We inspect dams, harbour walls and fish-farm nets, and small crews now send divers for most of it. We want a portable tethered underwater drone (ROV) that one person can carry and fly from the quay.

1. Volume: 200 a year.
2. It works 100 m deep (IP68), in fresh and sea water up to 30 °C.
3. It weighs no more than 12 kg in air and fits a case of 650 by 560 by 320 mm, tether unplugged.
4. It moves and turns separately in all six directions, and still does so, more weakly, with any one thruster stopped.
5. It makes 1 m/s ahead, and holds against 0.3 m/s from the side or from below.
6. A dive lasts 1.2 hours at a mean draw of 90 W.
7. It uses our reels' tether: 4.5 mm thick, one data pair and no power, with a four-pin subsea plug that locks on an M16×1 thread. Crews haul by it: allow 980 N, from straight aft to straight up.
8. If power fails, it rises slowly by itself.
9. It sends live 4K video, gives at least 2,000 lumens of light, and measures distance ahead, to both sides and above.
10. It bumps walls and is set down on concrete, either way up with the tether unplugged. The thrusters must not take those knocks, and one hand may lift it by its outside.
11. Crews change a thruster, and charge overnight, without opening any dry space.
12. A person on the quay can stop all propellers by hand at the vehicle.

The maker is a small marine-equipment firm with its own machining, assembly, electronics and test tank. Regional suppliers cast, forge, mould, print, bend, weld, cut, laminate, coat and make circuit boards.

## Design

**What the water and the crew ask**

At 100 m the pressure is 1.0 MPa. A dive needs 90 W × 1.2 h = 108 Wh, and the tether brings none of it. The tether's 980 N is ten times the weight of a 10 kg vehicle.

**Design decisions**

1. **Eight thrusters in two groups.** Six could just command six axes, but one failure would lose an axis. I use two groups of four, each with three motions to control.
   - Four lie lengthwise, at x ±180 and z ±66 from the hull's centre. They give surge, pitch and yaw.
   - Four lie at 45° across the hull. They give sway, heave and roll.
   - Any three of a group still span its three motions, and the other group cancels side effects.
   - The bow pair tilts opposite to the stern pair. If all tilted alike, sway and roll would always come together.

2. **Where 110 mm ducts fit.** Upright ducts inside the hull lose: amidships, only about 75 mm lies between side frame and skin. The tilted ducts therefore sink into the hull's shoulders. The lengthwise ducts sit outside, low at the bow and high at the stern. Their axes are 132 mm apart in height, so a 110 mm bow jet has 22 mm to pass the stern duct. The price is that the tilted jets blow partly onto the lengthwise thrusters and lose about half their thrust.

3. **A dry tube inside a wet skin.** A sealed outer hull loses. Its deck is about 196 mm wide, and a 2.5 mm wall would see 0.5 × 1.0 × (196/2.5)² ≈ 3,070 MPa. The covers flood instead, and a 6061 tube of 110 mm with a 2.5 mm wall stays dry.
   - Hoop stress is 55/2 = 28 MPa where the seal bores thin the wall to 2 mm.
   - Even an endlessly long tube of 2.5 mm wall buckles only at about 1.9 MPa.
   - Each turned cap has two O-rings, squeezed 22%.

4. **A motor that may get wet.** A shaft seal would wear, so the epoxy-coated outrunner runs flooded on plastic sleeves, without gears.
   - The propeller needs about 0.2 N·m at 2,400 rpm for 21 N, and 0.32 N·m at 3,000 rpm for 33 N. The motor gives 0.2 N·m continuously and 0.4 at peak.
   - At 170 rpm per volt, 22.2 V gives 3,770 rpm unloaded.
   - 33 N on a bearing flange of 75 mm² is 0.44 MPa.
   - The 99 mm propeller has oval blade sections, since it runs both ways, and 1 mm to the throat.

5. **Drivers in the pods.** Eight boards of 26 by 50 take 10,400 mm², almost a second power board (84 by 130), and would heat the main tube. Each driver lies on an aluminium shelf behind its own motor, cooled by the sea. Two O-rings shut its room, and the motor leads pass in epoxy.

6. **Leads that unplug.** Leads potted into the main tube would make a thruster change a workshop job. Every thruster, lamp and range-sensor lead therefore plugs into a sealed socket in a cap. Nose panel and stern cap are hatches to them. Slots and holes, later closed by slit rubber, let the thruster plugs through the skin, and two guide tubes lead the stern lengthwise ones on to their hatch.

7. **Energy and current.** The 133 Wh lithium-ion pack leaves 25 Wh over the dive. All eight motors at rated torque draw 8 × 2.8 = 22.4 A, under the controller's 24 A limit and the 30 A fuse. Only four can run at the 5.6 A burst. Charging uses the second pair of the tether socket.

8. **Guards that carry the vehicle.** Flat oval aluminium hoops (18 by 8) and phenolic laminate rails (25 by 15) surround the thrusters. Eight 18 by 6 struts carry them. If one strut took all 98 N at the rail, it would see about 98 × 108/58 = 182 MPa at its weakest section, the countersunk hole in its foot, against a yield of about 215 for 6063-T6. The side frame's 1.9 mm tab beneath would see 98 × 126/25.3 = 488 MPa, against about 195. How the struts share the load must be worked out, or the tabs stiffened, before release. The strut screws clamp through metal sleeves onto the side frames, so the plastic covers carry no clamping force. Four studs take the ground when the vehicle lies upside down.

9. **A metal path for the tether.** The pull runs from a steel link through a 12 mm bracket, two posts and a 16 mm stern bar into both side frames. The bracket rises 30°, so that a pull at that angle runs nearly along its arms.

10. **Floating level.** Rigid PVC foam, which crushes at 3.4 MPa, fills the side bays, the corners beside the tube, the upper rails and two corners of the stern cap. Three slotted steel keel plates slide to set trim. Sea water takes four more.

11. **Eyes and stop.** One 4K camera sits on the front cap, and two 1,200 lm lamps beside it in the nose panel. Five range sensors look ahead (two), sideways (two) and up. A magnetic deck key holds a reed switch closed through the aluminium tube, so no hole is needed. Unscrewing the key cuts thruster power.

**How the pieces are made at 200 vehicles a year**

- Moulded: the skin in PC-ABS, ducts and propellers in polycarbonate, thruster holders and rail sockets in PA6-GF30. They need draft and even walls. Many small holes are drilled in jigs.
- Turned: pods, motor bases, caps, camera and lamp housings. Running and sealing seats are cut in one chucking where they must be true.
- Milled from solid: tether bracket.
- Laser-cut, some bent: side frames, tray, keel plates.
- Nylon powder: battery carrier, lead guides, deck block, studs and shoulder covers, whose shapes would need moulds for few pieces.
- Bent soft, then drilled: hoops and struts. Sawn and drilled: rails.
- Bought: motors, battery, camera, modem, sockets, sensors, seals, screws.

**Order of assembly**

1. Build each thruster with its lead and plug, lock its pod with the set screw, and pressure-test it on the bench.
2. Fit sockets and camera to the front cap, then the battery carrier and boards.
3. Slide on the tube with its cradles, then the battery; close the rear cap and test under vacuum.
4. Add side frames, stern bar, tilted mounts, lead guides and foam.
5. Close the covers. Slide in the tilted thrusters, plug first.
6. Fit struts, pylons and lengthwise thrusters, and lead their plugs to the caps.
7. Fit nose, stern cap with its floats, guards, key and tether bracket; trim in the tank.

For service, a lengthwise thruster slides out aft after its plug, two pod screws and, at the stern, a cable tie. The pod screws also hold the pod to its motor, so with them out a pull on the duct could leave the pod behind and open the driver's room. A flush M3 set screw, from the pod's wall into the motor base, therefore holds the two together by itself. A tilted one comes out only once the guard, and the lengthwise thruster and pylon outboard of it, are off. Changing a main board means taking guards and covers off.

**Check against the brief**

1. 200 a year: the processes suit it; assembly hours are still to be worked out.
2. 100 m, IP68: tube stress and buckling leave margin; the whole is to be pressure-tested. In 30 °C water the driver chip is estimated at 105 °C at full thrust, to be tested.
3. Mass: 10 kg estimated, to be weighed. Size: met, at 583 by 508 by 287 mm with the tether link straight aft.
4. Six axes, also with one thruster stopped: met by the geometry; the remaining force is to be tested.
5. Speed: to be tested. About 0.10 m² of front at a drag coefficient of 1.2 gives 60 N at 1 m/s, against 4 × 21 = 84 N held still. Under way, the 52 mm pitch leaves roughly 84 × (1 − 1/2.1) = 44 N at 2,400 rpm, too little, and 132 × (1 − 1/2.6) = 81 N at 3,000. Whether the motors can sustain the speed needed must be worked out. Across the hull, about 10 N each gives 4 × 10 × 0.71 = 28 N, against 15 N for the full plan outline at 0.3 m/s. Half of 100 m of tether across that current adds about 12 N, which leaves almost nothing, so its real course must go into the sum.
6. Dive time: met with a new pack, 108 of 133 Wh. Once the pack has aged to 80%, 106 Wh, it falls just short. The controller, which reads the pack's current and voltage, is therefore to call for a new one at 85%, 133 × 0.85 = 113 Wh; its firmware isn't in the model yet. That leaves only 5 Wh, and cold water takes some capacity, so a pack worn that far is still to be tested in it, and the 85% raised if it falls short.
7. Tether connection: met. Pull: to be proof-tested. Straight up, with the link at one end of its bar, one arm of 7.94 mm sheet would see about 190 MPa, close to the yield of 5052-H32 at about 195. That is too little margin to haul by, so the bracket is 12 mm thick, for 190 × (7.94/12)² = 83 MPa, and milled from 6061-T6, which yields at about 275. Only its bar is thinned, to 8 by 7.9 mm, to fit the link. Even with free ends 50 mm apart, the bar would see 980 × 50/4/83 = 148 MPa.
8. Rising without power: to be tested; about 50 g of buoyancy is estimated. The foam's squeeze at 100 m and the tether's weight in water, to be asked of the buyer, must still be taken off. The hoops' reach past camera and stern cap (point 10) and the bracket's thickness (point 7) cost about 26 cm³ of aluminium, which weighs 26 × 1.7 = 44 g in water, and the screws that go with them and with the pods another 4 g. That would sink it without the two floats in the stern cap, 74 cm³ of foam, which lift 74 × 0.84 = 62 g. The centre of buoyancy lies only some 2 mm above the centre of gravity. That lets it hold any attitude, but it hardly rights itself.
9. Ranging: met. Video: to be tested over a full reel of tether. Light: 2,400 lm at the LEDs; what passes the glass is to be measured. Below 2,000/2,400 = 83%, stronger LED modules are needed. The lamps dim from 60 °C, as they must in air.
10. Knocks: the thrusters lie inside the guards. The bow hoops reach about 5 mm ahead of the camera bezel and of the loops of the bow thrusters' leads, and the stern hoops 8 mm past the stern cap, so a flat wall meets the hoops first. With bow hoops 10 mm shorter and stern hoops 50 mm shorter, bezel, loops and cap would take the knock. Only the loose tether link hangs further aft. Between the hoops, though, the ducts reach x 235 and the rails only 206, so a pile or wall edge would strike a duct. An outer bar is needed there, and isn't in the model yet. Impact on the laminate rails is to be tested. The one-hand lift stays open (design decision 8).
11. Charging: met, as 6 Ah at 2 A takes 3 hours and a slower finish. Thruster change: met, as the pod stays shut by itself, though a tilted thruster takes far more work than a lengthwise one.
12. Hand stop: met, by the deck key.

design.py (build123d, millimetres) builds the pieces and their assembly, and ends with product, the parts list, where each made piece names the folder of its shop programs. Its other words: bodies: what moves as one, the first standing still; joins: how the copies of a body hold; joints: a tree, each at 0 in the pose drawn; cables: drawn only; order: each copy with the way it comes from, and how far; show: about six seconds of the product at work; yearly: how many are made in a year; spec: the ratings, loads, sizes and flows of such a product; drives: what moves each axis; balances: it walks, flies, swims or balances; harnesses: wires and cables with their ends, holds and runs, cut to length. Part 1 of 4:

FILE: design.py
"""Tethered inspection ROV with eight thrusters. x to port, y aft, z up; places are given from the hull's centre."""
import functools
import math

from build123d import *


sin, cos, tan = (lambda a, f=f: f(math.radians(a)) for f in (math.sin, math.cos, math.tan))
UP = (Align.CENTER, Align.CENTER, Align.MIN)
DOWN = (Align.CENTER, Align.CENTER, Align.MAX)
CUT = Mode.SUBTRACT
SIDES = (1, -1)  # port, starboard; or upper, lower
DRAFT = 0.6
EDGE = 0.4  # chamfer on turned edges

# ---------------------------------------------------------------- skin
WALL = 2.5
CHINE = 11  # height of the seam between the covers
STERN_SEAM, STERN_END = 243, 297
# y, crown z, crease x and z, shoulder x and z, chine x, softness of the crease
DECK = [(-252, 38, 104, 35, 108, 23, 111, 0.1), (-226, 52, 102, 47, 115, 28, 124, 0.1), (-200, 64, 96, 58, 124, 37, 140, 0.1),
        (-175, 70, 90, 67, 138, 47, 161, 0.1), (-150, 73, 85, 71, 163, 55, 186, 0.1), (-112, 74, 88, 70, 154, 54, 178, 0.2),
        (-75, 74, 94, 67, 138, 46, 156, 0.3), (-35, 74, 98, 66, 133, 42, 144, 0.3), (40, 74, 98, 66, 132, 42, 143, 0.3),
        (100, 72, 98, 65, 133, 42, 146, 0.3), (155, 70, 98, 64, 136, 42, 150, 0.3), (205, 67, 90, 61, 124, 40, 138, 0.3),
        (243, 62, 78, 57, 108, 37, 120, 0.3), (300, 48, 54, 44, 76, 30, 86, 0.3)]
# the underside aft of the bow follows the deck
BELLY = [(-252, -25, 92, -22, 103, -4, 111, 0.1), (-226, -42, 96, -35, 113, -8, 124, 0.1), (-200, -57, 96, -49, 122, -15, 140, 0.2),
         (-175, -67, 96, -61, 128, -19, 161, 0.3), (-150, -73, 98, -66, 136, -20, 186, 0.3), (-112, -74, 98, -66, 136, -26, 178, 0.3),
         (-75, -74, 98, -66, 133, -33, 156, 0.3), (-35, -74, 98, -66, 133, -38, 144, 0.3), (40, -74, 100, -66, 134, -40, 143, 0.3),
         (100, -74, 104, -66, 139, -48, 146, 0.3), (155, -74, 104, -66, 142, -48, 150, 0.3), (205, -73, 102, -65, 130, -44, 138, 0.3),
         (243, -71, 104, -65, 115, -40, 120, 0.3), (300, -42, 58, -39, 80, -18, 86, 0.3)]
BOW_EDGE = [(0, -239), (60, -234), (100, -226), (140, -217)]  # the covers' front edge in plan
NOSE_TIP, NOSE_BACK, NOSE_PLAN_R, NOSE_SIDE_R, NOSE_HALF, NOSE_GAP = -246, -216, 340, 105, 75, 0.3
MOUTH = [(0, 42.5), (100.8, 44.4), (123.7, CHINE), (94.5, -31.5), (0, -30.7)]  # inside that edge, from ahead: x, z
SCOOP = [(99, 80, 77, 51), (126, -18, 42, 42)]  # ellipses: x, z, half length, half width
DUCT_GAP = 1.5
PAD_Z, TAB_Z = 68, 55  # seats of the strut feet; the frame's tabs under them
FOOT_X, FOOT_PITCH, FOOT_SEAT, FOOT_H = 86, 29, 10, 12
FOOT, FOOT_ROUND, FOOT_HOLE, FOOT_BORE = (16, FOOT_PITCH + 12, 6), 1, 4.5, 8  # width, length, corner
LIMITER_D, LIMITER_BOSS, LIMITER_GRIP = 8, 12, 6  # metal sleeves in the covers' bosses carry the feet on the frame's tabs
BOW_SCREW_X = 25
BOW_SCREWS = {1: (-197, 61, 35), -1: (-211, -56, -30)}  # y, z under the head, z of the nose panel's tongue
TONGUE_T = 4
SEAM_SCREWS = [(143, -174), (120, 216)]
SEAM_SEAT = CHINE - 3
DECK_HOLE = (13, -134)
BELLY_HOLE = (40, 220)
SLEEVE_Z, SLEEVE_RISE, CABLE_SLOT = {1: 72.5, -1: -69}, 38, (12.4, 24)  # rubber sleeves fill these slots, which pass a thruster's plug
GROMMET_D, SEAM_HOLES = 12, [(142, -196, -38), (144, 78, 0)]  # x, y, heading
LABEL_Y, LABEL_Z, LABEL_SLOPE, LABEL = 149, 71.2, 2.6, (32, 100, 0.3)
FAIRING = [(6, 81.5, 13), (50, 77.5, 14), (92, 73.2, 16)]  # from the deck's sensor to the label: y, z, half width of its top
DECK_Z, DECK_SCREW, KEY_Y = 75, (27, -64), -100
EYE, EYE_WAY, EYE_SLIT = (19, -114, 93), (-0.55, -0.45, -0.7), 4.2  # the cable is pressed in through the slit

# ---------------------------------------------------------------- guards
RAIL_X, RAIL_Z, LEAN = 194, 130, 25
RAIL = (25, 15, 7)  # width, height, corner
RAIL_WALL = 1.5
RAIL_ENDS = {1: (-134, 165), -1: (-155, 138)}
COLLAR, COLLAR_L, PLUG_L = (28, 18, 8.5), 20, 22
COLLAR_NOSE, COLLAR_RING = (24, 14, 6.5), 13
HOOP, HOOP_WALL = (18, 8, 3.5), 2
BOW_HOOP_Y, STERN_HOOP_Y, HOOP_LEG, HOOP_R1, HOOP_R2 = -244, 296, {1: 148, -1: 188}, 27, 42  # they reach past the camera's bezel and the stern cap
RAIL_FOAM_PLAY, RAIL_FOAM_HOLE = 0.5, (5, 4)  # to each hoop's leg; diameter and depth round the rail screws' tips
RAIL_FOAM_Y = (BOW_HOOP_Y + HOOP_LEG[1] + RAIL_FOAM_PLAY, STERN_HOOP_Y - HOOP_LEG[-1] - RAIL_FOAM_PLAY)
HOOP_GRIP = 8  # straight between two bends, for the bender's clamp
HOOP_POST = 2 * (RAIL_Z - (HOOP_R1 + HOOP_GRIP) * sin(LEAN) - HOOP_R2 * cos(LEAN))
HOOP_PATH = {end: [("FEED", leg - HOOP_R1), ("BEND", 90, HOOP_R1), ("FEED", HOOP_GRIP), ("TURN", -90), ("BEND", 90 - LEAN, HOOP_R2), ("FEED", HOOP_POST),
                   ("BEND", 90 - LEAN, HOOP_R2), ("FEED", HOOP_GRIP), ("TURN", 90), ("BEND", 90, HOOP_R1), ("FEED", leg - HOOP_R1)]
             for end, leg in HOOP_LEG.items()}
HOOP_START = {end: Plane((RAIL_X, leg, RAIL_Z), (cos(LEAN), 0, -sin(LEAN)), (0, -1, 0)) for end, leg in HOOP_LEG.items()}
CROSS_PINS = {1: RAIL_ENDS[1][0] + 12, -1: RAIL_ENDS[-1][1] - 12}
FLOOD_HOLES = (-60, 80)  # in the lower rails
RAIL_FOAM = [(10.6, 0), (6.3, 5.9), (-6.3, 5.9), (-10.6, 0), (-6.3, -5.9), (6.3, -5.9)]  # in the upper rails
CRUSH_D, CRUSH_BORE, CRUSH_FLANGE = 6, 4.2, (8, 1)  # sleeves round the screws that pass through tubes
PYLON_PITCH = 13  # of the two countersunk screws that hold a pylon on its strut
STUD_Y, STUD_D, STUD_H = (-197, 193), 9, 16
STRUT = (6, 18, 2.5)
STRUT_Y = {1: (-38, 155), -1: (-145, 219)}
STRUT_ROOT, STRUT_RISE, STRUT_R1, STRUT_R2, STRUT_LAP, STRUT_PITCH = 78, 65, 12, 42, 11, 9
FOOT_CHANNEL, ROOT_SINK = STRUT[1] + 0.5, 9.1  # a countersunk screw draws the strut up into its foot
CENTRE_Z = RAIL_Z + COLLAR[2] + (COLLAR[0] / 2 - COLLAR[2]) * sin(LEAN) + (COLLAR[1] / 2 - COLLAR[2]) * cos(LEAN)

# ---------------------------------------------------------------- thrusters: z runs from the duct's inlet toward the pod's tip
TILT_X, TILT_Z, TILT, TILT_Y = 121, 26, 45, {1: -112, -1: 147}
SURGE_X, SURGE_Z = 180, 66
RING_Z, RING_L, RING_BORE, RING_D = 30, 36, 41.1, 47.5
SURGE_Y = {-1: STRUT_Y[-1][0] + RING_Z, 1: STRUT_Y[1][1] + RING_Z}
DUCT_D, DUCT_L, THROAT_D, DUCT_PART, SLEEVE_D, SLEEVE_END, STAYS = 110, 45, 101, -4, 43, -8, 4
DUCT_TAIL_D = THROAT_D + 4
SHOULDER_T, SHOULDER_Z, SHOULDER_ARC, SHOULDER_TURN = 1.2, (-1, -39), 110, 15  # the covers on the bow's tilted ducts; their middle lies so far aft of the top
STAY = [(19, SLEEVE_END + 0.3, 3.5), (52, -12, -1)]  # radius, z of its back and front
POD_D, POD_START, POD_TIP, POD_DOME_R, POD_ROOM_D, POD_ROOM_END = 41, 12, 104, 16, 35.6, 88
BASE_D, BASE_END, RECESS_D, RECESS_Z, BUSH_D, SHAFT_D = 38, 22, 18, 10, 7, 5
STATOR_D, STATOR_BORE, STATOR_Z, STATOR_L, TUBE_END = 28, 10, -11, 14, -28
ROTOR_D, ROTOR_BORE, PLATE_Z, PLATE_STEP, PLATE_BACK, PLATE_END = 35, 32.8, -29.1, -32, -34, -40
SHAFT_END, FLAT_R, COLLAR_Z, COLLAR_T, COLLAR_D, ROTOR_SET_Z = 20, 2, 11.1, 8, 12, -37
COLLAR_SET_Z = COLLAR_Z + COLLAR_T / 2
PROP_D, BLADES, PITCH, BLADE_Z, HUB_D, HUB_MOUTH, HUB_WALL, PROP_SCREW_R = 99, 5, 52, -21, 40, -9, 2, 12
# held still in open water: about 21 N at the rated 0.2 N m and 2400 rpm; in bursts 33 N at 0.32 N m and 3000 rpm, which is the motor's 100 W
# a tilted thruster's jet meets a surge thruster, which leaves about half of that: 7 to 13 N at the bow and 10 to 14 N at the stern; the controller evens them out
BLADE, BLADE_EDGE = [(15, 15, 3), (24, 22, 2.6), (33, 27, 2.3), (42, 27, 2.1), (51, 19, 1.8)], 0.5  # radius, width, thickness
BULKHEAD_D = 37  # less than the pod's mouth, so that its O-rings pass the screw holes untouched
BULKHEAD_END, SHELF_D, SHELF_END, SHELF_Y, POD_GROOVES, POD_GROOVE = 34, 34, 70, -9, (25, 30), (34.7, 2)
WIRE_R, PHASE_POT_DEPTH, WINDING_Z = 12, 10, STATOR_Z + 2
# The phase leads run from the winding into the bulkhead's pot in a rubber sleeve, which is filled with the pot's epoxy.
LEAD_SLEEVE, LEAD_BORE, LEAD_SEAL_D = (4, WINDING_Z + 2, BASE_END + 4), 3, 6  # diameter, from, to
LEAD_WAY, LEAD_GRIP, LEAD_CHAMFER = 4.2, 3.8, 0.3  # it is free in the motor base, and squeezed in the pot's floor
SKIRT_BORE, SKIRT_Z, SKIRT_SCREW_Z, SKIRT_SCREW_R, SKIRT_SINK, SKIRT_SCREWS = 13, 12, 16, 18.6, 7.5, (45, 180)
DUCT_SCREW_Z, DUCT_SCREWS, POD_SCREW_Z, POD_SCREWS = 5, (45, 135, 225, 315), 17, (235, 305)
LOCK_SCREW = (135, 6)  # angle and length; flush in the pod's wall, it holds the pod to the motor base while the pod screws are out
DRIVER, DRIVER_Z, DRIVER_HOLES, THERMAL_PAD = (26, 50), 61, [(-8.5, 7.5), (8.5, 7.5)], (26, 34, 0.5)  # the screws press the board flat on its pad
BOARD_T = 1.6
MOUNT_FOOT, MOUNT_PITCH, MOUNT_Z, PYLON_FOOT, PYLON_W = 4, 32, -2, 6, 22
THICK_CABLE, THIN_CABLE, POT_D = 5.1, 3.9, 8
BOOT_START, JACKET_END, BOOT_END = 90, 94, 109  # the boot holds 15 of jacket; in the rest the cores are bared and soldered solid, which blocks water

# ---------------------------------------------------------------- pressure housing and frame
TUBE_D, TUBE_BORE, SEAL_D, SEAL_L, TUBE_Y = 110, 105, 106, 18, (-160, 200)
TUBE_L = TUBE_Y[1] - TUBE_Y[0]
CAP_D, CAP_FLANGE, CAP_PLATE, CAP_L, CAP_BORE, CAP_GROOVES, CAP_GROOVE = 126, 4, 8, 19, 96, (9, 14.5), (102.1, 3.15)
CAP_SCREW_R, CAP_SCREWS, CAP_FLAT = 59.5, range(45, 360, 90), 57  # the flats let the rear cap out between stern bar and belly
PORT_R, PORT_D, GLAND_W, GLAND_DEPTH = 35, 10.2, 3.8, 1.15
PORTS = [(PORT_R * s * sin(a), PORT_R * cos(a)) for a in (22.5, 67.5, 112.5, 157.5) for s in SIDES]  # x, z; from the top down
TETHER_PORT, DEPTH_PORT, VENT_PORT = (0, 11), (0, -11), PORTS[3]
HEAD_AF, HEAD_H, STEM_D, STEM_L, STEM_PLAIN = 16, 7, 10, 13, 4
CRADLE_T, CRADLE_R, CRADLE_LUG, CRADLE_PITCH, CRADLE_GAP = 9.53, 64, 24, 17, 68
CRADLE_Y = {1: TUBE_Y[0] + CRADLE_T / 2, -1: TUBE_Y[1] - CRADLE_T / 2}
FRAME_T, FRAME_BEND, FRAME_Y, FRAME_NOTCH, TAB_W, TAB_X = 1.9, 2, (-166, 241), (46, 8), 42, 93
FRAME_X = CRADLE_R + FRAME_T
FRAME_H = TAB_Z - FRAME_T - FRAME_BEND
FRAME_WINDOWS = [(-110, -28, 50, 22), (-25, 0, 44, 56), (26, 0, 34, 56), (76, 16, 40, 34)]  # y, z, length, height
BAR_Y, BAR_T, BAR_TOP, BAR_ARCH, BAR_FILLET = 229, 16, 57, [(45, 48), (58, 18)], 8
BAR_ARM, BAR_ARM_L = (54, 35.5), 30  # x and z of the arms' inner lower edge, which clears cap and cradle
# y and z. The tether's 980 N puts 800 N at most on one of these M6: less than its friction, and 70 MPa on the sheet if it slips.
BAR_SCREWS = [(BAR_Y, 25), (BAR_Y, 42.5), (BAR_Y - 32, 42.5)]
BAR_SCREW_DEPTH, POST_SCREW_DEPTH = 14, 16
# A stern surge thruster's plug, 11 by 37, is pushed from the grommet's hole to the stern hatch through a guide tube.
GUIDE_BORE, GUIDE_WALL, GUIDE_BEND, GUIDE_X, GUIDE_Z = 16, 1.2, 32, 76, 27
GUIDE_WAY = [(133, SEAM_HOLES[1][1], CHINE), (GUIDE_X, SEAM_HOLES[1][1], CHINE), (GUIDE_X, 126, GUIDE_Z), (GUIDE_X, 185, GUIDE_Z)]
GUIDE_LUG, GUIDE_SCREWS = (4, 10), [(117, -MOUNT_Z), (178, -MOUNT_Z)]  # thickness and width; y and z
CLIP_Y, CLIP_Z, CLIP_D, CLIP_L, CLIP_SLIT = (136, 180), GUIDE_Z + 12, 7.2, 6, 3.2  # for the side sensor's cable
STERN_SCREW_Y, STERN_TONGUE = 232, 3
# All floats are rigid cross-linked PVC foam, grade H160: 160 kg/m3, closed cells, crushing at 3.4 MPa; 100 m of water is 1.0 MPa.
FOAM_Y, FOAM_STEP_Y, FOAM_STEP = {1: (-54, 132), -1: (-54, 89)}, 30, 14
FOAM = {1: [(FRAME_X, CHINE), (138, CHINE), (127, 37), (111, 52), (92, 59), (FRAME_X, 64)],
        -1: [(FRAME_X, CHINE), (138, CHINE), (130, -27), (113, -49), (94, -59), (FRAME_X, -65)]}
CORNER_FOAM, CORNER_FOAM_R, CORNER_FOAM_L, CORNER_FOAM_Y = (8, 62.5), TUBE_D / 2 + 0.1, 240, {1: 60, -1: -23}  # it spans this from the tube's axis, in x and z
STERN_FOAM, STERN_FOAM_H, STERN_FOAM_Z = [(48, 250), (92, 250), (68, STERN_END - WALL), (48, STERN_END - WALL)], 26, -11  # x and y; height and its middle
# Three keel plates on the first two stations leave it just buoyant in fresh water, and slide on their slots to set it level.
# Sea water takes four more on the last two, under the centre of buoyancy.
TRIM, TRIM_SLOT, TRIM_PLATES, TRIM_STATIONS, KEEL_Z = (30, 110, 3.42), 90, 3, (-135, -105, -10, 50), min(row[1] for row in BELLY) - 0.5
FOAM_POCKET = (-14, 45)  # clears the frame's tab: y, z
FOAM_TAIL = (FOAM_Y[-1][1], 45)  # an upper float reaches on aft over the lead guide: y, z
POWER, POWER_Y, POWER_Z, POWER_HOLES = (84, 130), 65, -1, [(x, y) for x in (-29, 29) for y in (-42, 22)]
TRAY_T, TRAY_Z, TRAY_W, TRAY_Y = 1.52, -9, 92, (-88, 112)
BATTERY, BATTERY_CELLS, BATTERY_FRONT, BATTERY_PLAY = (75, 246, 20.5), 204, -116, 0.4  # the protection board lies aft of the cells
BATTERY_PAD, BATTERY_GAP = 3, 2  # the pad is squeezed by a third
LINER = (BATTERY[0], TRAY_Y[1] - TRAY_Y[0], 0.3)  # insulates the pack from the tray
BATTERY_Z, BATTERY_END = TRAY_Z - LINER[2] - BATTERY_PLAY - BATTERY[2] / 2, BATTERY_FRONT + BATTERY[1]
CARRIER_R, CARRIER_X, CARRIER_WALL, CARRIER_HEAD, CARRIER_LEG = TUBE_BORE / 2 - 0.4, 42, 2, 6, 9
CARRIER_START, CARRIER_SEAT, CARRIER_FLOOR = TUBE_Y[0] - CAP_FLANGE + CAP_PLATE, 35.5, BATTERY_Z - BATTERY[2] / 2 - CARRIER_WALL
CARRIER_LEGS = [(CARRIER_X, 0), (-CARRIER_X, 0), (0, -CARRIER_X)]  # x, z
CARRIER_HOOP, CARRIER_HOOP_Y, SADDLE_Y = (4, 4), -30, 122  # radial, along the tube
STOP_T, STOP_W, STOP_Z = 3.04, 10, -20
PROBE, PROBE_Y, PROBE_Z = (10, 10, 9), 110, -42.5
CONTROL, CONTROL_Y, STANDOFF_L = (68, 74), POWER_Y - 10, 18
CONTROL_Z = POWER_Z + BOARD_T + STANDOFF_L
CONTROL_HOLES = [(x, y + POWER_Y - CONTROL_Y) for x, y in POWER_HOLES]
BRIDGE_L, MODULE, MODULE_PITCH, MODULE_Y = 12, (34, 34), 28, (CONTROL_Y - 19, CONTROL_Y + 19)
BRIDGE_Z = CONTROL_Z + BOARD_T + BRIDGE_L

# ---------------------------------------------------------------- camera, lamps, sensors: z points forward
CAMERA_Z, CAMERA_FACE = 6, -244
CAMERA_L = TUBE_Y[0] - CAP_FLANGE - CAMERA_FACE
CAMERA = dict(bezel=55, opening=32, thread=46, pitch=1, relief=1.85, glass=38, thick=5, cord=2, room=35, depth=33, lip=3, nose=9.5, panel=0)
CAMERA_NECK, CAMERA_BODY, CAMERA_FLANGE, CAMERA_WAY, CAMERA_SCREW, CAMERA_SCREW_DEPTH = 28, 41, 50, 13, 13, 6.5
CAMERA_FOOT, CAMERA_PILOT, CAMERA_GLAND = (38, 12), (18, 6), (31, 2.4)  # diameter and length; the seal's groove in the cap: inside diameter and width
CAMERA_WAIST = (CAMERA_FOOT[1] - CAMERA_L, -CAMERA["depth"] - 11)
CAMERA_UNDERCUT = (44.4, 2.5)  # DIN 76-B behind the thread, so that the bezel seats: diameter and width
# three screws from inside the cap, within the seal; unevenly spaced, so that the camera fits only upright
NECK_SCREW_R, NECK_SCREW_DEPTH = 12.5, 8.5
NECK_SCREWS = [(NECK_SCREW_R * cos(a), NECK_SCREW_R * sin(a)) for a in (90, 220, 320)]
COMPASS, COMPASS_ROOM = (12, 6, 3), (20, 6)  # behind the camera, 300 from the thrusters' main current
LAMP_X, LAMP_Z, LAMP_FLOOR, LAMP_FACE, LAMP_D, LAMP_L = 85, 24, -223, -229, 32, 21
LAMP = dict(bezel=31.5, opening=22.5, thread=29, pitch=0.75, relief=1.3, glass=24, thick=3, cord=1.5, room=22, depth=17, lip=2.5, nose=LAMP_FLOOR + WALL - LAMP_FACE, panel=WALL)
LAMP_DISH = 55  # half the angle of the hollow in the nose panel that lets the beam out
BEZEL_GAP = 0.3  # over glass and housing: the camera's bezel seats on its housing's flange, a lamp's on the nose panel
BEZEL_SLOT = (2.4, 1.2)  # in a lamp's bezel, for a face spanner
BEZEL_PIN = (3, 2.5, -6)  # holes in the camera's bezel, for a hook spanner: diameter, depth, z
LED_D, LED_TOP, LAMP_NECK, LAMP_TAIL, LAMP_POT_DEPTH, WIRE_HOLE = 20, -12, 12, -35, 16, 4
SONAR_D, SONAR_HEAD, SONAR_THREAD, SONAR_HOLE, SONAR_L, SONAR_LEAD = 22, 2, 16, 16.5, 18, 15
BOW_SONAR_AIM = (0.21, -0.96, -0.17)  # square to the nose
BOW_SONAR, SIDE_SONAR, TOP_SONAR = (70.5, -235.5, -12.5), (151, 46, CHINE), (0, 2, 83)

# ---------------------------------------------------------------- tether
SOCKET_Y, SOCKET_Z, SOCKET_LEAN, SOCKET_HOLE = 258, 61, 1.5, 12.2
ANCHOR_X, ANCHOR_Z, ANCHOR_T, ANCHOR_RISE, ANCHOR_FLAT, ANCHOR_BEND = 44, 65, 12, 30, 13, 8
ANCHOR_ARM, ANCHOR_TOP, ANCHOR_BAR, ANCHOR_W, ANCHOR_FOOT = 40, 25, 8, 15, 24
ANCHOR_BAR_T = 7.9  # the bar is thinner than the arms, so that the link closes round it
POST_D, POST_L = 16, ANCHOR_Z - BAR_TOP  # take the tether's pull past the cover to the stern bar
LINK_WIRE, LINK_R, LINK_L, LINK_GAP, LINK_SWING, LINK_PLAY = 4, 8.5, 38, 14, 20, 0.1


# ================================================================ helpers
def half_section(points):
    """Half of a turned section, from (r, z) points; (r, z, R) is reached by an arc."""
    with BuildSketch(Plane.XZ) as section:
        with BuildLine():
            for a, b in zip(points, [*points[1:], points[0][:2]]):
                RadiusArc(a[:2], b[:2], b[2]) if len(b) > 2 else Line(a[:2], b)
        make_face()
    return section.sketch


def drafted(d, z0, z1, angle=DRAFT):
    """A round boss or pin that is d across at z0 and narrows toward z1."""
    return Solid.make_cone(d / 2, d / 2 - abs(z1 - z0) * tan(angle), abs(z1 - z0), Plane((0, 0, z0), (1, 0, 0), (0, 0, z1 - z0)))


def rod(d, z0, z1):
    return Solid.make_cylinder(d / 2, abs(z1 - z0), Plane.XY.offset(min(z0, z1)))


def pad(width, length, corner, z0, z1, angle=DRAFT):
    """A block of that size at z0, which narrows toward z1; its corners are sharp (0), rounded, or fully round (None)."""
    with BuildPart() as block:
        for z, less in ((z0, 0), (z1, abs(z1 - z0) * tan(angle))):
            w, l = width - 2 * less, length - 2 * less
            with BuildSketch(Plane.XY.offset(z)):
                if corner is None:
                    SlotOverall(max(w, l), min(w, l), rotation=90 * (l > w))
                else:
                    RectangleRounded(w, l, corner - less) if corner else Rectangle(w, l)
        loft(ruled=True)
    return block.part


def frame(origin, z_dir, x_dir=None):
    return Plane(origin=origin, x_dir=x_dir, z_dir=z_dir).location


def radial(angle, z, r):
    """On a cylinder about z, looking outward."""
    return frame((r * cos(angle), r * sin(angle), z), (cos(angle), sin(angle), 0), (0, 0, 1))


def bent(section, wall, start, path):
    """Flat bar or tube as it leaves the bender."""
    with BuildSketch(start) as stock:
        RectangleRounded(*section)
        if wall:
            offset(amount=-wall, mode=CUT)
    face, toward, heading, lengths = stock.sketch.face(), start.x_dir, start.z_dir, []
    for word, amount, *radius in path:
        if word == "FEED":
            lengths.append(Solid.extrude(face, heading * amount))
            face = face.translate(heading * amount)
        elif word == "TURN":
            toward = toward.rotate(Axis((0, 0, 0), heading), amount)
        else:
            about = Axis(face.center(CenterOf.MASS) + toward * radius[0], heading.cross(toward))
            lengths.append(Solid.revolve(face, amount, about))
            face = face.rotate(about, amount)
            toward, heading = (v.rotate(Axis((0, 0, 0), about.direction), amount) for v in (toward, heading))
    return lengths


def strut_path():
    """Foot, knee, riser, arch and the lap under the rail."""
    under = (RAIL[1] + STRUT[0]) / 2 + STRUT_R2
    centre_x = RAIL_X - under * sin(LEAN) - STRUT_LAP * cos(LEAN)
    centre_z = RAIL_Z - under * cos(LEAN) + STRUT_LAP * sin(LEAN)
    climb = centre_z + STRUT_R2 * cos(STRUT_RISE) - PAD_Z - STRUT[0] / 2 - STRUT_R1 * (1 - cos(STRUT_RISE))
    foot = centre_x - (STRUT_R1 + STRUT_R2) * sin(STRUT_RISE) - climb / tan(STRUT_RISE) - STRUT_ROOT
    return [("FEED", foot), ("BEND", STRUT_RISE, STRUT_R1), ("FEED", climb / sin(STRUT_RISE)), ("TURN", 180),
            ("BEND", STRUT_RISE + LEAN, STRUT_R2), ("FEED", 2 * STRUT_LAP)]


# ================================================================ places
HULL = Pos(0, 0, CENTRE_Z)
FORWARD, AFT = (0, -1, 0), (0, 1, 0)
STRUT_START = Plane((STRUT_ROOT, 0, PAD_Z + STRUT[0] / 2), (0, 0, 1), (1, 0, 0))


def quarter(side, level):
    """Turns a piece of the upper port quarter into another quarter."""
    return frame((0, 0, 0), (0, 0, level), (side, 0, 0))


def on_rail(side, level, y, out=0):
    """On a rail's centre line: x aft, z out of its broad face."""
    return frame((side * RAIL_X, y, level * RAIL_Z), (side * sin(LEAN), 0, level * cos(LEAN)), AFT) * Pos(0, 0, out)


def ahead(x, y, z, x_dir=(1, 0, 0)):
    return frame((x, y, z), FORWARD, x_dir)


def thruster(inlet, tip, mount):
    return frame(inlet, tip, Vector(mount).cross(Vector(tip)))


def on_cap(end, x=0, z=0):
    """On the outer face of the front (1) or rear (-1) cap, looking out of the housing."""
    return frame((x, TUBE_Y[end < 0] - end * CAP_FLANGE, z), (0, -end, 0), (1, 0, 0))


TILTED = [thruster((s * TILT_X, TILT_Y[u], u * TILT_Z), (-s * cos(TILT), 0, u * sin(TILT)), (-s * sin(TILT), 0, -u * cos(TILT))) for u in SIDES for s in SIDES]
SURGE_CORNERS = [(s, u) for u in (-1, 1) for s in SIDES]
SURGE = [thruster((s * SURGE_X, SURGE_Y[u], u * SURGE_Z), FORWARD, (s * sin(LEAN), 0, u * cos(LEAN))) for s, u in SURGE_CORNERS]
THRUSTERS = TILTED + SURGE
THRUSTER_NAMES = [f"{end} {side} {kind}" for kind in ("tilted", "surge") for end in ("bow", "stern") for side in ("port", "starboard")]
HANDS = (1, -1, -1, 1, -1, 1, 1, -1)
PYLON_X = (RAIL_X - SURGE_X) * cos(LEAN) - (RAIL_Z - SURGE_Z) * sin(LEAN)
PYLON_Y = (RAIL_X - SURGE_X) * sin(LEAN) + (RAIL_Z - SURGE_Z) * cos(LEAN) - RAIL[1] / 2 - STRUT[0]
MOUNT_SEAT = TILTED[0].inverse() * frame((FRAME_X, TILT_Y[1], MOUNT_Z), (1, 0, 0), AFT)
DRIVER_AT = frame((0, SHELF_Y + THERMAL_PAD[2], DRIVER_Z), (0, 1, 0), (1, 0, 0))
PHASE_POT = Pos(0, WIRE_R, BULKHEAD_END)
BASE_INLET, BULKHEAD_INLET = (frame((0, WIRE_R, z), (0, 0, -1)) for z in (DUCT_PART, BASE_END))  # where the leads enter
STRUTS = [(s, u, y) for u in SIDES for y in STRUT_Y[u] for s in SIDES]
FOOT_SCREWS = [(s * FOOT_X, y + k * FOOT_PITCH / 2, u) for s, u, y in STRUTS for k in SIDES]
LAMPS = [ahead(s * LAMP_X, LAMP_FACE, LAMP_Z, (-s, 0, 0)) for s in SIDES]
CAMERA_AT = ahead(0, CAMERA_FACE, CAMERA_Z)
WINDOWS = [(CAMERA_AT, CAMERA), *((lamp, LAMP) for lamp in LAMPS)]
SONARS = [*(frame((s * BOW_SONAR[0], *BOW_SONAR[1:]), (s * BOW_SONAR_AIM[0], *BOW_SONAR_AIM[1:]), (-s * BOW_SONAR_AIM[1], BOW_SONAR_AIM[0], 0)) for s in SIDES),
          *(frame((s * SIDE_SONAR[0], *SIDE_SONAR[1:]), (s, 0, 0), AFT) for s in SIDES), frame(TOP_SONAR, (0, 0, 1), AFT)]
# what sits in the caps: end and place; the sockets by thruster, sensor or lamp
FITTINGS = {"Thruster socket": [(end, PORTS[k]) for end, k in ((1, 2), (1, 3), (-1, 4), (-1, 5), (1, 4), (1, 5), (-1, 0), (-1, 1))],
            "Sensor socket": [(end, PORTS[k]) for end, k in ((1, 6), (1, 7), (-1, 6), (-1, 7), (-1, 2))],
            "Lamp socket": [(1, PORTS[0]), (1, PORTS[1])], "Line socket": [(-1, TETHER_PORT)], "Depth sensor": [(-1, DEPTH_PORT)], "Relief valve": [(-1, VENT_PORT)]}
ALL_PORTS = [on_cap(end, *place) for ports in FITTINGS.values() for end, place in ports]
LABEL_AT = Location((0, LABEL_Y, LABEL_Z), (-LABEL_SLOPE, 0, 0))
SOCKET_AT = Location((0, SOCKET_Y, SOCKET_Z), (-SOCKET_LEAN, 0, 0))
ANCHOR_AT = Pos(0, BAR_Y, ANCHOR_Z)
ANCHOR_SLOPE = Pos(0, ANCHOR_FLAT, ANCHOR_T + ANCHOR_BEND) * Rot(ANCHOR_RISE, 0, 0) * Pos(0, 0, -ANCHOR_T - ANCHOR_BEND)
LINK_AT = Pos((ANCHOR_AT * ANCHOR_SLOPE * Pos(-9, ANCHOR_ARM - ANCHOR_BAR / 2, ANCHOR_BAR_T / 2)).position) * Rot(0, 0, LINK_SWING) * Pos(0, LINK_PLAY, 0)
LINK_GATE = frame((0, LINK_L - LINK_GAP - 6, -LINK_R), AFT, (1, 0, 0))
SEAM_WAYS = [frame((s * x, y, CHINE), (s * cos(a), sin(a), 0), (0, 0, 1)) for x, y, a in SEAM_HOLES for s in SIDES]


# ================================================================ skin
def even(rows, count=38):
    """Rows at even steps, on curves that pass through the given ones without overshoot."""
    rates = [[(v - u) / (b[0] - a[0]) for u, v in zip(a, b)] for a, b in zip(rows, rows[1:])]
    slopes = [rates[0], *([2 * p * q / (p + q) if p * q > 0 else 0 for p, q in zip(a, b)] for a, b in zip(rates, rates[1:])), rates[-1]]
    out = []
    for i in range(count):
        y = rows[0][0] + i * (rows[-1][0] - rows[0][0]) / (count - 1)
        k = max(j for j in range(len(rows) - 1) if rows[j][0] <= y)
        h = rows[k + 1][0] - rows[k][0]
        t = (y - rows[k][0]) / h
        out.append([(1 + 2 * t) * (1 - t) ** 2 * a + t * (1 - t) ** 2 * h * p + t * t * (3 - 2 * t) * b + t * t * (t - 1) * h * q
                    for a, b, p, q in zip(rows[k], rows[k + 1], slopes[k], slopes[k + 1])])
    return out


def poles(y, crown, crease_x, crease_z, shoulder_x, shoulder_z, chine_x, soft):
    """The control points of one section, from chine to chine."""
    top, crease, shoulder, chine = Vector(0, y, crown), Vector(crease_x, y, crease_z), Vector(shoulder_x, y, shoulder_z), Vector(chine_x, y, CHINE)
    half = [Vector(crease_x / 3, y, crown), crease + (top - crease) * soft / 2, crease, crease + (shoulder - crease) * soft,
            shoulder, shoulder + (chine - shoulder) * 0.6, chine]
    return [*(Vector(-p.X, p.Y, p.Z) for p in half[::-1]), top, *half]


def sections(level, inset):
    """The control points of deck or belly, moved in square to the surface."""
    net, out = [poles(*row) for row in even(DECK if level > 0 else BELLY)], []
    for i, row in enumerate(net):
        fore, aft, last = net[max(i - 1, 0)], net[min(i + 1, len(net) - 1)], len(row) - 1
        out.append([])
        for k, point in enumerate(row):
            normal = (row[min(k + 1, last)] - row[max(k - 1, 0)]).cross(aft[k] - fore[k]).normalized() * level
            way = Vector(normal.X, 0, normal.Z if 0 < k < last else 0)
            out[-1].append(point - way * (inset / way.dot(normal)))
    return out


@functools.cache
def skin(level, inset=0):
    """The hull above (1) or below (-1) the chine, or all of it (0)."""
    wires, knots = [], [0, 0, 0, *range(13), 12, 12, 12]
    for deck, belly in zip(sections(1, inset), sections(-1, inset)):
        first, last = (deck[0] + belly[0]) / 2, (deck[-1] + belly[-1]) / 2
        wires.append(Wire([Edge.make_line(first, last) if level == -u else Edge.make_bspline([first, *row[1:-1], last], knots, 3)
                           for u, row in zip(SIDES, (deck, belly))]))
    return Solid.make_loft(wires)


def scoop(side, level, grow):
    """The hollow through which a tilted thruster draws its water."""
    return Solid.make_loft([Wire([Edge.make_ellipse(a + 1.15 * grow, b + grow, Plane((side * x, TILT_Y[level], level * z), (side, 0, 0), (0, 0, 1)))])
                            for x, z, a, b in SCOOP])


def fairing(inset):
    with BuildPart() as ridge:
        for y, z, half in FAIRING:
            with BuildSketch(Plane.XZ.offset(-y)):
                with Locations((0, z - inset)):
                    Trapezoid(2 * (half + 10 / tan(40)) - 0.7 * inset, 10, 40, align=(Align.CENTER, Align.MAX))
        loft()
    return ridge.part


@functools.cache
def cover_body(level, inset=0):
    """A cover's outer form, or with an inset the room inside it."""
    with BuildPart() as body:
        add(skin(level, inset))
        with Locations(*[(s * FOOT_X, y) for s in SIDES for y in STRUT_Y[level]]):
            add(pad(20 - inset, 46 - inset, None, level * (PAD_Z - inset), level * (PAD_Z - 15), -25))
        with BuildPart(mode=Mode.PRIVATE) as bosses:
            with Locations(*SONARS[2:4]):
                add(drafted(32 - inset, -inset, -19, -25))
            split(bisect_by=Plane.XY.offset(CHINE), keep=Keep.TOP if level > 0 else Keep.BOTTOM)
        add(bosses.part)
        add([scoop(s, level, inset) for s in SIDES], mode=CUT)
        if level > 0:
            with Locations(SONARS[4]):
                add([drafted(32 - inset, -inset, -16, -30), drafted(37 - inset, -6 - inset, -11 - inset, -60)])
            add(fairing(inset))
            with Locations(*[(s * BOW_SCREW_X, BOW_SCREWS[1][0] + 5) for s in SIDES]):
                add(pad(10 + 2 * inset, 27 + 2 * inset, None, DECK_Z, BOW_SCREWS[1][1] - inset, 5), mode=CUT)
        if level > 0 and not inset:
            with Locations(LABEL_AT):
                add(pad(LABEL[0] + 12, LABEL[1] + 12, 8, -2.2, 0, 60))
            with Locations(*[(s * ANCHOR_X, BAR_Y) for s in SIDES]):
                add(drafted(POST_D + 6, ANCHOR_Z - 0.5, ANCHOR_Z - 6, -20))
            with Locations(*[(s * DECK_SCREW[0], DECK_SCREW[1]) for s in SIDES], (0, KEY_Y)):
                add(drafted(14, DECK_Z, DECK_Z - 2.5, -20))
        if level < 0 and not inset:
            with Locations(*[(s * BOW_SCREW_X, BOW_SCREWS[-1][0]) for s in SIDES]):
                add(drafted(8, BOW_SCREWS[-1][1], BOW_SCREWS[-1][1] + 9, -2))
            with Locations(*[(0, y) for y in TRIM_STATIONS]):
                add(drafted(16, KEEL_Z, KEEL_Z + 2.5, -20))  # seats of the trim weights
    return body.part


def cover_openings(level):
    """What is open in a cover: both ends, the four ducts, and the notches in the seam."""
    r = DUCT_D / 2 + DUCT_GAP
    with BuildPart() as bow:
        with BuildSketch():
            with BuildLine():
                edge = Spline(*[(-x, y) for x, y in BOW_EDGE[:0:-1]], *BOW_EDGE)
                Polyline(edge @ 1, edge @ 1 + (0, -60), edge @ 0 + (0, -60), edge @ 0)
            make_face()
        extrude(amount=100, both=True)
    with BuildPart() as tunnel:
        with BuildSketch(Plane.XY.offset(DUCT_GAP)):
            with BuildLine():
                arch = CenterArc((0, 0), r, 4, 172)
                Polyline(arch @ 1, arch @ 1 + arch % 1 * 90, arch @ 0 - arch % 0 * 90, arch @ 0)
            make_face()
        extrude(amount=-130)
    tunnels = [place * Rot(0, 0, 180 if u == level else 0) * tunnel.part for place, u in zip(TILTED, (1, 1, -1, -1))]
    notches = [place * rod(GROMMET_D, -8, 8) for place in SEAM_WAYS]
    notches += [place * rod(SONAR_HOLE, 1, -WALL - 1) for place in SONARS[2:4]]
    notches += [frame((0, STERN_SCREW_Y, CHINE), (s, 0, 0)) * rod(8.5, 110, 140) for s in SIDES]  # to reach the stern screws
    mounts = [Pos(0, TILT_Y[-1]) * pad(232, 2 * r - 8, 0, CHINE + 1, -CHINE, 3)] if level < 0 else []
    return [bow.part, Pos(0, STERN_SEAM + 50) * pad(400, 100, 0, -100, 100, 0), *tunnels, *notches, *mounts]


def cover_bosses(level):
    """Screw bosses and ribs."""
    top = level * 80
    y, seat, tongue = BOW_SCREWS[level]
    bosses = [Pos(x, y) * drafted(LIMITER_BOSS, level * TAB_Z, top, -1) for x, y, u in FOOT_SCREWS if u == level]
    bosses += [Pos(s * BOW_SCREW_X, y) * drafted(6.6, tongue, seat, -DRAFT) for s in SIDES]
    seam = drafted(6.4, CHINE, top, -1) - drafted(2.4, CHINE, top) if level > 0 else drafted(11, CHINE, top, -1)
    bosses += [Pos(s * x, y) * seam for x, y in SEAM_SCREWS for s in SIDES]
    bosses += [Pos(s * 36, 20) * pad(1.4, 150, 0, level * 65, top, -DRAFT) for s in SIDES]
    if level > 0:
        bosses += [Pos(s * DECK_SCREW[0], DECK_SCREW[1]) * drafted(8, DECK_Z - 8, top, -1) for s in SIDES]
    else:
        bosses += [Pos(0, y) * drafted(9, KEEL_Z + 6.5, top, -1) for y in TRIM_STATIONS]
    return [boss & cover_body(level, WALL / 2) for boss in bosses]


def cover_holes(level):
    """What the cavity's pins form."""
    top = level * 86
    y, seat, tongue = BOW_SCREWS[level]
    hole_x, hole_y = DECK_HOLE if level > 0 else BELLY_HOLE
    limiter = rod(LIMITER_D, level * (TAB_Z - 1), top) + drafted(LIMITER_D, level * (TAB_Z + LIMITER_GRIP), top, -DRAFT)
    holes = [Pos(x, y) * limiter for x, y, u in FOOT_SCREWS if u == level]
    holes += [Pos(s * BOW_SCREW_X, y) * drafted(3.4, tongue - level, top, -DRAFT) for s in SIDES]
    holes += [Pos(s * hole_x, hole_y) * pad(*CABLE_SLOT, None, SLEEVE_Z[level] - 5 * level, top, -3) for s in SIDES]
    if level > 0:
        holes += [Pos(s * ANCHOR_X, BAR_Y) * drafted(POST_D + 0.8, ANCHOR_Z - 8, top, -3) for s in SIDES]
        holes += [Pos(s * DECK_SCREW[0], DECK_SCREW[1]) * rod(4, DECK_Z - 9, top) for s in SIDES]
        return holes + [SONARS[4] * drafted(SONAR_THREAD + 0.6, 1, -WALL - 1, 3), Pos(0, KEY_Y) * drafted(KEY_NOSE + 0.8, DECK_Z - 5, top, -3)]
    holes += [Pos(0, y) * rod(5, KEEL_Z + 7, top) for y in TRIM_STATIONS]
    holes += [Pos(s * x, y) * (drafted(7, SEAM_SEAT, top, -1) + rod(3.3, SEAM_SEAT - 1, CHINE + 1)) for x, y in SEAM_SCREWS for s in SIDES]
    return holes + [Pos(0, y) * pad(50, 7, None, top, -68, 3) for y in range(-60, 81, 20)]  # drains


def cover(level):
    with BuildPart() as shell:
        add(cover_body(level))
        add(cover_body(level, WALL), mode=CUT)
        add(cover_bosses(level))
        add(cover_openings(level), mode=CUT)
        add(cover_holes(level), mode=CUT)
    return shell.part


def make_upper_cover():
    return cover(1)


def make_lower_cover():
    return cover(-1)


def mouth(inset):
    """What passes forward through the covers' mouth."""
    top, crease, chine, bilge, keel = MOUTH
    with BuildSketch() as outline:
        with BuildLine():
            for middle, (x, z) in ((top, crease), (keel, bilge)):
                ThreePointArc((-x, z), middle, (x, z))
            for s in SIDES:
                Polyline(*[(s * x, z) for x, z in (crease, chine, bilge)])
        make_face()
        fillet(outline.vertices(), 5)
    with BuildPart() as way_out:
        for y in (NOSE_BACK + 2, NOSE_TIP - 2):
            add(Plane.XZ.offset(-y) * offset(outline.sketch, -inset - (NOSE_BACK - y) * tan(DRAFT), mode=Mode.PRIVATE))
        loft(ruled=True)
    return way_out.part


@functools.cache
def nose_body(inset=0):
    with BuildPart() as body:
        with BuildSketch(Plane.XZ.offset(-NOSE_TIP - NOSE_PLAN_R)):
            with BuildLine():
                sag = NOSE_HALF ** 2 / (2 * (NOSE_SIDE_R - inset))
                face = Bezier(*[(NOSE_PLAN_R - inset + sag * (1 - 2 * k * k), CAMERA_Z + k * NOSE_HALF) for k in (-1, 0, 1)])
                Polyline(face @ 1, face @ 1 - (60, 0), face @ 0 - (60, 0), face @ 0)
            make_face()
        revolve(axis=Axis((0, NOSE_TIP + NOSE_PLAN_R, 0), (0, 0, -1)), revolution_arc=180)
        with Locations((0, NOSE_BACK + bool(inset) - 30, 0)):
            Box(300, 60, 150, mode=Mode.INTERSECT)
        add(mouth(NOSE_GAP + inset), mode=Mode.INTERSECT)
        with Locations(*SONARS[:2]):
            add(drafted(SONAR_D + 0.4, -inset, 5, -25), mode=CUT)
        for place, size in WINDOWS:
            with Locations(place):
                add(drafted(size["bezel"] + 1 + 1.6 * inset, max(size["panel"] - inset, 0) - size["nose"], 16, -2), mode=CUT)
        with Locations(*LAMPS):
            add(drafted(LAMP["bezel"], LAMP["lip"] - inset / sin(LAMP_DISH), 16, -LAMP_DISH), mode=CUT)
    return body.part


def nose_tongues():
    """They take the covers' bow screws."""
    tongues = [ahead(s * BOW_SCREW_X, y, z - u * TONGUE_T / 2) * pad(10, TONGUE_T - 0.15, 1, -6, 50, -DRAFT) for u, (y, _, z) in BOW_SCREWS.items() for s in SIDES]
    return [tongue & nose_body(WALL / 2) + Pos(0, NOSE_BACK + 20) * pad(100, 44, 0, -40, 47, 0) for tongue in tongues]


def nose_holes():
    return [place * drafted(LAMP["thread"] + 0.3, -LAMP["nose"] - 1, 0, -3) for place in LAMPS]


def make_nose_panel():
    """The bow hatch: it comes off forward, clear over the camera's bezel, and bares the front cap's plugs."""
    with BuildPart() as panel:
        add(nose_body())
        add(nose_body(WALL), mode=CUT)
        add(nose_tongues())
        add(nose_holes(), mode=CUT)
        with Locations(*SONARS[:2]):
            Cylinder(SONAR_HOLE / 2, 4 * WALL, mode=CUT)
        with Locations(*[(s * BOW_SCREW_X, y, z) for y, _, z in BOW_SCREWS.values() for s in SIDES]):
            Cylinder(2, 3 * TONGUE_T, mode=CUT)
    return panel.part


@functools.cache
def stern_body(inset=0):
    with BuildPart() as body:
        add(skin(0, inset))
        with Locations(SOCKET_AT * Pos(0, -16, -8) * Rot(-90, 0, 0)):
            add(pad(32 - 2 * inset, 16 - 2 * inset, 5 - inset, 0, 31 - inset, 0))
        add(Rot(-90, 0, 0) * pad(400, 200, 0, STERN_SEAM + NOSE_GAP - bool(inset), STERN_END - inset, 0), mode=Mode.INTERSECT)
    return body.part


def stern_tongues():
    """They lie against the side frames."""
    reach = STERN_END - WALL / 2 - STERN_SCREW_Y
    return [frame((s * (FRAME_X + STERN_TONGUE / 2 + 0.05), STERN_SCREW_Y, CHINE), AFT, (1, 0, 0)) * pad(STERN_TONGUE - 0.15, 15, 1, -8, reach, -DRAFT) for s in SIDES]


def stern_holes():
    """Drains, and the way to the relief valve."""
    at = lambda x, z: frame((x, STERN_END, z), AFT, (1, 0, 0))
    return [*(at(0, z) * pad(60, 4, None, 1, -WALL - 1, 3) for z in (-12, -20, -28)), at(*VENT_PORT) * drafted(24, 1, -WALL - 1, 3)]


def make_stern_cap():
    """The stern hatch: it bares the rear cap, behind which lie fuse and battery."""
    with BuildPart() as cap:
        add(stern_body())
        add(stern_body(WALL), mode=CUT)
        add(stern_tongues())
        add(stern_holes(), mode=CUT)
        with Locations(SOCKET_AT):
            Cylinder(SOCKET_HOLE / 2, 4 * WALL, mode=CUT)
        with Locations(frame((0, STERN_SCREW_Y, CHINE), (1, 0, 0))):
            Cylinder(2.25, 200, mode=CUT)
    return cap.part


def label_outline():
    with BuildSketch() as outline:
        RectangleRounded(*LABEL[:2], 2)
    return outline.sketch


def make_deck_label():
    with BuildPart() as label:
        extrude(label_outline(), LABEL[2])
    return label.part


# ================================================================ guards
def through_rail(level, y, d, pitch=0):
    """One hole, or two along the rail, square through the port rail's broad faces."""
    return [on_rail(1, level, y + k * pitch / 2) * rod(d, -RAIL[1], RAIL[1]) for k in (SIDES if pitch else (0,))]


HOOP_HOLES = {1: [(CROSS_PINS[1] - BOW_HOOP_Y, 3, 0), (STRUT_Y[-1][0] - BOW_HOOP_Y, CRUSH_D, STRUT_PITCH)],
              -1: [(STERN_HOOP_Y - CROSS_PINS[-1], 3, 0), *((STERN_HOOP_Y - STRUT_Y[u][1], CRUSH_D, STRUT_PITCH) for u in SIDES)]}


def hoop(end):
    """Both legs are drilled alike, so that it serves port and starboard."""
    with BuildPart() as tube:
        add(bent(HOOP, HOOP_WALL, HOOP_START[end], HOOP_PATH[end]))
        for y, d, pitch in HOOP_HOLES[end]:
            add([hole for level in SIDES for hole in through_rail(level, y, d, pitch)], mode=CUT)
    return tube.part


def make_bow_hoop():
    return hoop(1)


def make_stern_hoop():
    return hoop(-1)


def rail_holes(level):
    """y and diameter."""
    start, end = RAIL_ENDS[level]
    return [(CROSS_PINS[level], 3), *((y, 4.5) for y in FLOOD_HOLES if level < 0),
            *((y + k * STRUT_PITCH / 2, 4.5 if y == STRUT_Y[1][0] else CRUSH_D) for y in STRUT_Y[level] if start < y < end for k in SIDES)]


def rail(level):
    start, end = RAIL_ENDS[level]
    with BuildPart() as tube:
        with BuildSketch(Plane.YZ.offset(start)):
            RectangleRounded(*RAIL)
            offset(amount=-RAIL_WALL, mode=CUT)
        extrude(amount=end - start)
        for y, d in rail_holes(level):
            with Locations((y, 0)):
                Hole(d / 2)
    return tube.part


def make_upper_rail():
    return rail(1)


def make_lower_rail():
    return rail(-1)


RAIL_PLUG = (RAIL[0] - 2 * RAIL_WALL - 0.1, RAIL[1] - 2 * RAIL_WALL - 0.1, RAIL[2] - RAIL_WALL)
SOCKET_HOLES = {"pinned": [(CROSS_PINS[1] - RAIL_ENDS[1][0], 3)], "bolted": [(STRUT_Y[-1][0] - RAIL_ENDS[-1][0] + k * STRUT_PITCH / 2, CRUSH_D) for k in SIDES]}

def socket_moulding():
    """Collar below z = 0, plug above it; the hoop's leg runs through both."""
    with BuildPart() as socket:
        for section, start, end in ((COLLAR, 0, COLLAR_RING), (COLLAR_NOSE, COLLAR_RING, COLLAR_L)):
            add(pad(*section, -start, -end))
            chamfer(socket.edges().group_by(Axis.Z)[0], 1.2)
        add(pad(*RAIL_PLUG, 0, PLUG_L))
        add([pad(HOOP[0] + 0.1, HOOP[1] + 0.1, HOOP[2], 0, z, -DRAFT) for z in (PLUG_L, -COLLAR_L)], mode=CUT)
    return socket.part


def socket(kind):
    with BuildPart() as drilled:
        add(socket_moulding())
        for z, d in SOCKET_HOLES[kind]:
            with Locations(radial(90, z, 0)):
                Cylinder(d / 2, RAIL[1], mode=CUT)
    return drilled.part


def make_pinned_socket():
    return socket("pinned")


def make_bolted_socket():
    return socket("bolted")


def make_stud():
    """A bumper on a band that slides over the hoop's leg, along z."""
    with BuildPart() as stud:
        add(pad(HOOP[0] + 3, HOOP[1] + 3, HOOP[2] + 1.5, -6, 6, 0))
        with Locations(radial(90 + LEAN, 0, 0)):
            Cylinder(STUD_D / 2, STUD_H, align=UP)
        fillet(stud.edges().sort_by(Axis.Y)[-1], 1.5)
        add(pad(HOOP[0] + 0.2, HOOP[1] + 0.2, HOOP[2], -6, 6, 0), mode=CUT)
    return stud.part


LAP_SCREWS = [on_rail(1, 1, 0, -RAIL[1] / 2) * Pos(0, k * PYLON_PITCH / 2) for k in SIDES]
ROOT_SCREW = frame((FOOT_X, 0, PAD_Z), (0, 0, -1), (1, 0, 0))


def make_strut():
    with BuildPart() as bar:
        add(bent(STRUT, 0, STRUT_START, strut_path()))
        add(through_rail(1, 0, 4.5, STRUT_PITCH), mode=CUT)
        with Locations(ROOT_SCREW):
            CounterSinkHole(FOOT_HOLE / 2, ROOT_SINK / 2, STRUT[0] + 1, 90)
        with Locations(*LAP_SCREWS):
            CounterSinkHole(1.7, 3.4, STRUT[0] + 1, 90)
    return bar.part


def foot_outline():
    with BuildSketch() as outline:
        RectangleRounded(*FOOT)
    return outline.sketch


def make_strut_foot():
    """Holds the strut's end in its channel and stands on two limiters, so that its screws squeeze only metal."""
    with BuildPart() as foot:
        extrude(foot_outline(), FOOT_H)
        fillet(foot.edges().group_by(Axis.Z)[-1], FOOT_ROUND)
        Box(FOOT[0], FOOT_CHANNEL, STRUT[0], align=UP, mode=CUT)
        Hole(2)
        with Locations((0, 0, FOOT_H)), GridLocations(0, FOOT_PITCH, 1, 2):
            CounterBoreHole(FOOT_HOLE / 2, FOOT_BORE / 2, FOOT_H - FOOT_SEAT)
    return foot.part


NUT_PLATE = (STRUT[1], 10, 6)
STRUT_SHIM = (STRUT[1] + 2, 12, (RAIL[1] - HOOP[1]) / 2)
CRUSH_L = {"rail": RAIL[1] - 0.1, "hoop": HOOP[1] + STRUT_SHIM[2] - 0.1}


def twin_block(size, d):
    with BuildPart() as block:
        Box(*size)
        with GridLocations(STRUT_PITCH, 0, 2, 1):
            Hole(d / 2)
    return block.part


def make_nut_plate():
    return twin_block(NUT_PLATE, 4)


def crush_outside(kind):
    r, tip, (flange, high) = CRUSH_D / 2 - 0.1, -CRUSH_L[kind], CRUSH_FLANGE
    return [(r - 0.3, tip), (r, tip + 0.3), (r, 0), (flange / 2, 0), (flange / 2, high)]


def crush_sleeve(kind):
    """Goes in from outside, lines the holes up and keeps the screw from crushing the tubes."""
    with BuildPart() as sleeve:
        revolve(half_section([*crush_outside(kind), (CRUSH_BORE / 2, CRUSH_FLANGE[1]), (CRUSH_BORE / 2, -CRUSH_L[kind])]), Axis.Z)
    return sleeve.part


def make_rail_sleeve():
    return crush_sleeve("rail")


def make_hoop_sleeve():
    return crush_sleeve("hoop")


def make_strut_shim():
    return twin_block(STRUT_SHIM, CRUSH_D)


# ================================================================ thruster
# under each screw a land in the duct's sleeve lies on the motor base, whose seat has the same draft
DUCT_LAND_W, DUCT_SEAT_D = 9, BASE_D - 2 * (DUCT_SCREW_Z - DUCT_PART) * tan(DRAFT)


def duct_moulding():
    throat, outer, lip = THROAT_D / 2, DUCT_D / 2, (DUCT_D - THROAT_D) / 4 - 0.1
    with BuildPart() as duct:
        revolve(half_section([(throat, DUCT_PART), (throat + 0.1, -lip), (throat + 0.1 + lip, 0, lip), (outer - 0.1, -lip, lip), (outer, DUCT_PART),
                              (DUCT_TAIL_D / 2, -DUCT_L), (throat + 0.4, -DUCT_L)]), Axis.Z)
        with BuildPart(mode=Mode.PRIVATE) as stay:
            for radius, back, front in STAY:
                with BuildSketch(Plane.YZ.offset(radius)):
                    Polygon((-0.8, back), (0.8, back), (1.5, DUCT_PART), (0.8, front), (-0.8, front), (-1.5, DUCT_PART), align=None)
            loft(ruled=True)
        with PolarLocations(0, STAYS):
            add(stay.part)
        add([drafted(SLEEVE_D, DUCT_PART, z) for z in (POD_START, SLEEVE_END)])
        with BuildPart(mode=CUT):
            add(drafted(BASE_D + 0.3, DUCT_PART, POD_START, -DRAFT))
            with PolarLocations(BASE_D / 2, len(DUCT_SCREWS), DUCT_SCREWS[0]):
                add(pad(4, DUCT_LAND_W, 0, DUCT_PART, POD_START), mode=CUT)
        add([drafted(DUCT_SEAT_D, DUCT_PART, POD_START, -DRAFT), drafted(BASE_D - 3, DUCT_PART, SLEEVE_END, -2)], mode=CUT)
    return duct.part


def make_duct():
    with BuildPart() as duct:
        add(duct_moulding())
        with Locations(*[radial(a, DUCT_SCREW_Z, SLEEVE_D / 2) for a in DUCT_SCREWS]):
            Cylinder(1.7, 10, mode=CUT)
    return duct.part


def make_shoulder_cover():
    """Carries the hull's shoulder on over a duct, and comes out with the thruster."""
    (start, end), wide = SHOULDER_Z, DUCT_D / 2 + 0.05
    narrow = wide - (DUCT_D - DUCT_TAIL_D) / 2 * (DUCT_PART - end) / (DUCT_PART + DUCT_L)
    inside = [(wide, start), (wide, DUCT_PART), (narrow, end)]
    with BuildPart() as shell:
        revolve(half_section([*inside, *[(r + SHOULDER_T, z) for r, z in inside[::-1]]]), Axis.Z, SHOULDER_ARC)
    return shell.part


def blade_slope(radius, hand):
    return hand * PITCH / (2 * math.pi * radius)


def hub_room():
    return [drafted(ROTOR_D + 0.1, PLATE_BACK, 0, -1), drafted(13.4, PLATE_BACK, 1 + HUB_WALL - DUCT_L, 3)]


def propeller(hand):
    """hand: 1 for a right-handed screw. The blades are oval in section, as they run both ways."""
    floor, land = PLATE_BACK - HUB_WALL, BLADE_EDGE / 2
    with BuildPart() as blade:
        for radius, width, thick in BLADE:
            y, z, belly = width / 2, width / 2 * blade_slope(radius, hand), (2 * thick - land) / 3
            with BuildSketch(Plane.YZ.offset(radius).shift_origin((radius, 0, BLADE_Z))):
                with BuildLine():
                    back, face = [Bezier(*[(s * k * y, s * (k * z + rise)) for k, rise in ((-1, land), (-0.98, belly), (0.98, belly), (1, land))]) for s in SIDES]
                    Line(back @ 1, face @ 0)
                    Line(face @ 1, back @ 0)
                make_face()
        loft()
        Cylinder(PROP_D / 2, 2 * DUCT_L, mode=Mode.INTERSECT)
    with BuildPart() as screw:
        add([drafted(HUB_D, BLADE_Z, z, 1) for z in (HUB_MOUTH, floor)])
        fillet(screw.edges().sort_by(Axis.Z)[0], 2.5)
        add(drafted(17.6, floor, 1 - DUCT_L, 3))
        fillet(screw.edges().sort_by(Axis.Z)[0], 4)
        with PolarLocations(0, BLADES, 180 / BLADES):
            add(blade.part)
        add(hub_room(), mode=CUT)
        with PolarLocations(PROP_SCREW_R, 2, 90):
            add(drafted(3.4, PLATE_BACK, floor - 1, -3), mode=CUT)
    return screw.part


def make_right_propeller():
    return propeller(1)


def make_left_propeller():
    return propeller(-1)


BASE_R, BASE_SEAT_R = (d / 2 - 0.03 for d in (BASE_D, DUCT_SEAT_D))
BASE_OUTSIDE = [(STATOR_BORE / 2 - 0.03 - EDGE, TUBE_END), (STATOR_BORE / 2 - 0.03, TUBE_END + EDGE), (STATOR_BORE / 2 - 0.03, STATOR_Z), (6.5, STATOR_Z),
                (6.5, DUCT_PART), (BASE_SEAT_R - EDGE, DUCT_PART), (BASE_SEAT_R, DUCT_PART + EDGE), (BASE_R, DUCT_SCREW_Z),
                (BASE_R, BASE_END - EDGE), (BASE_R - EDGE, BASE_END)]
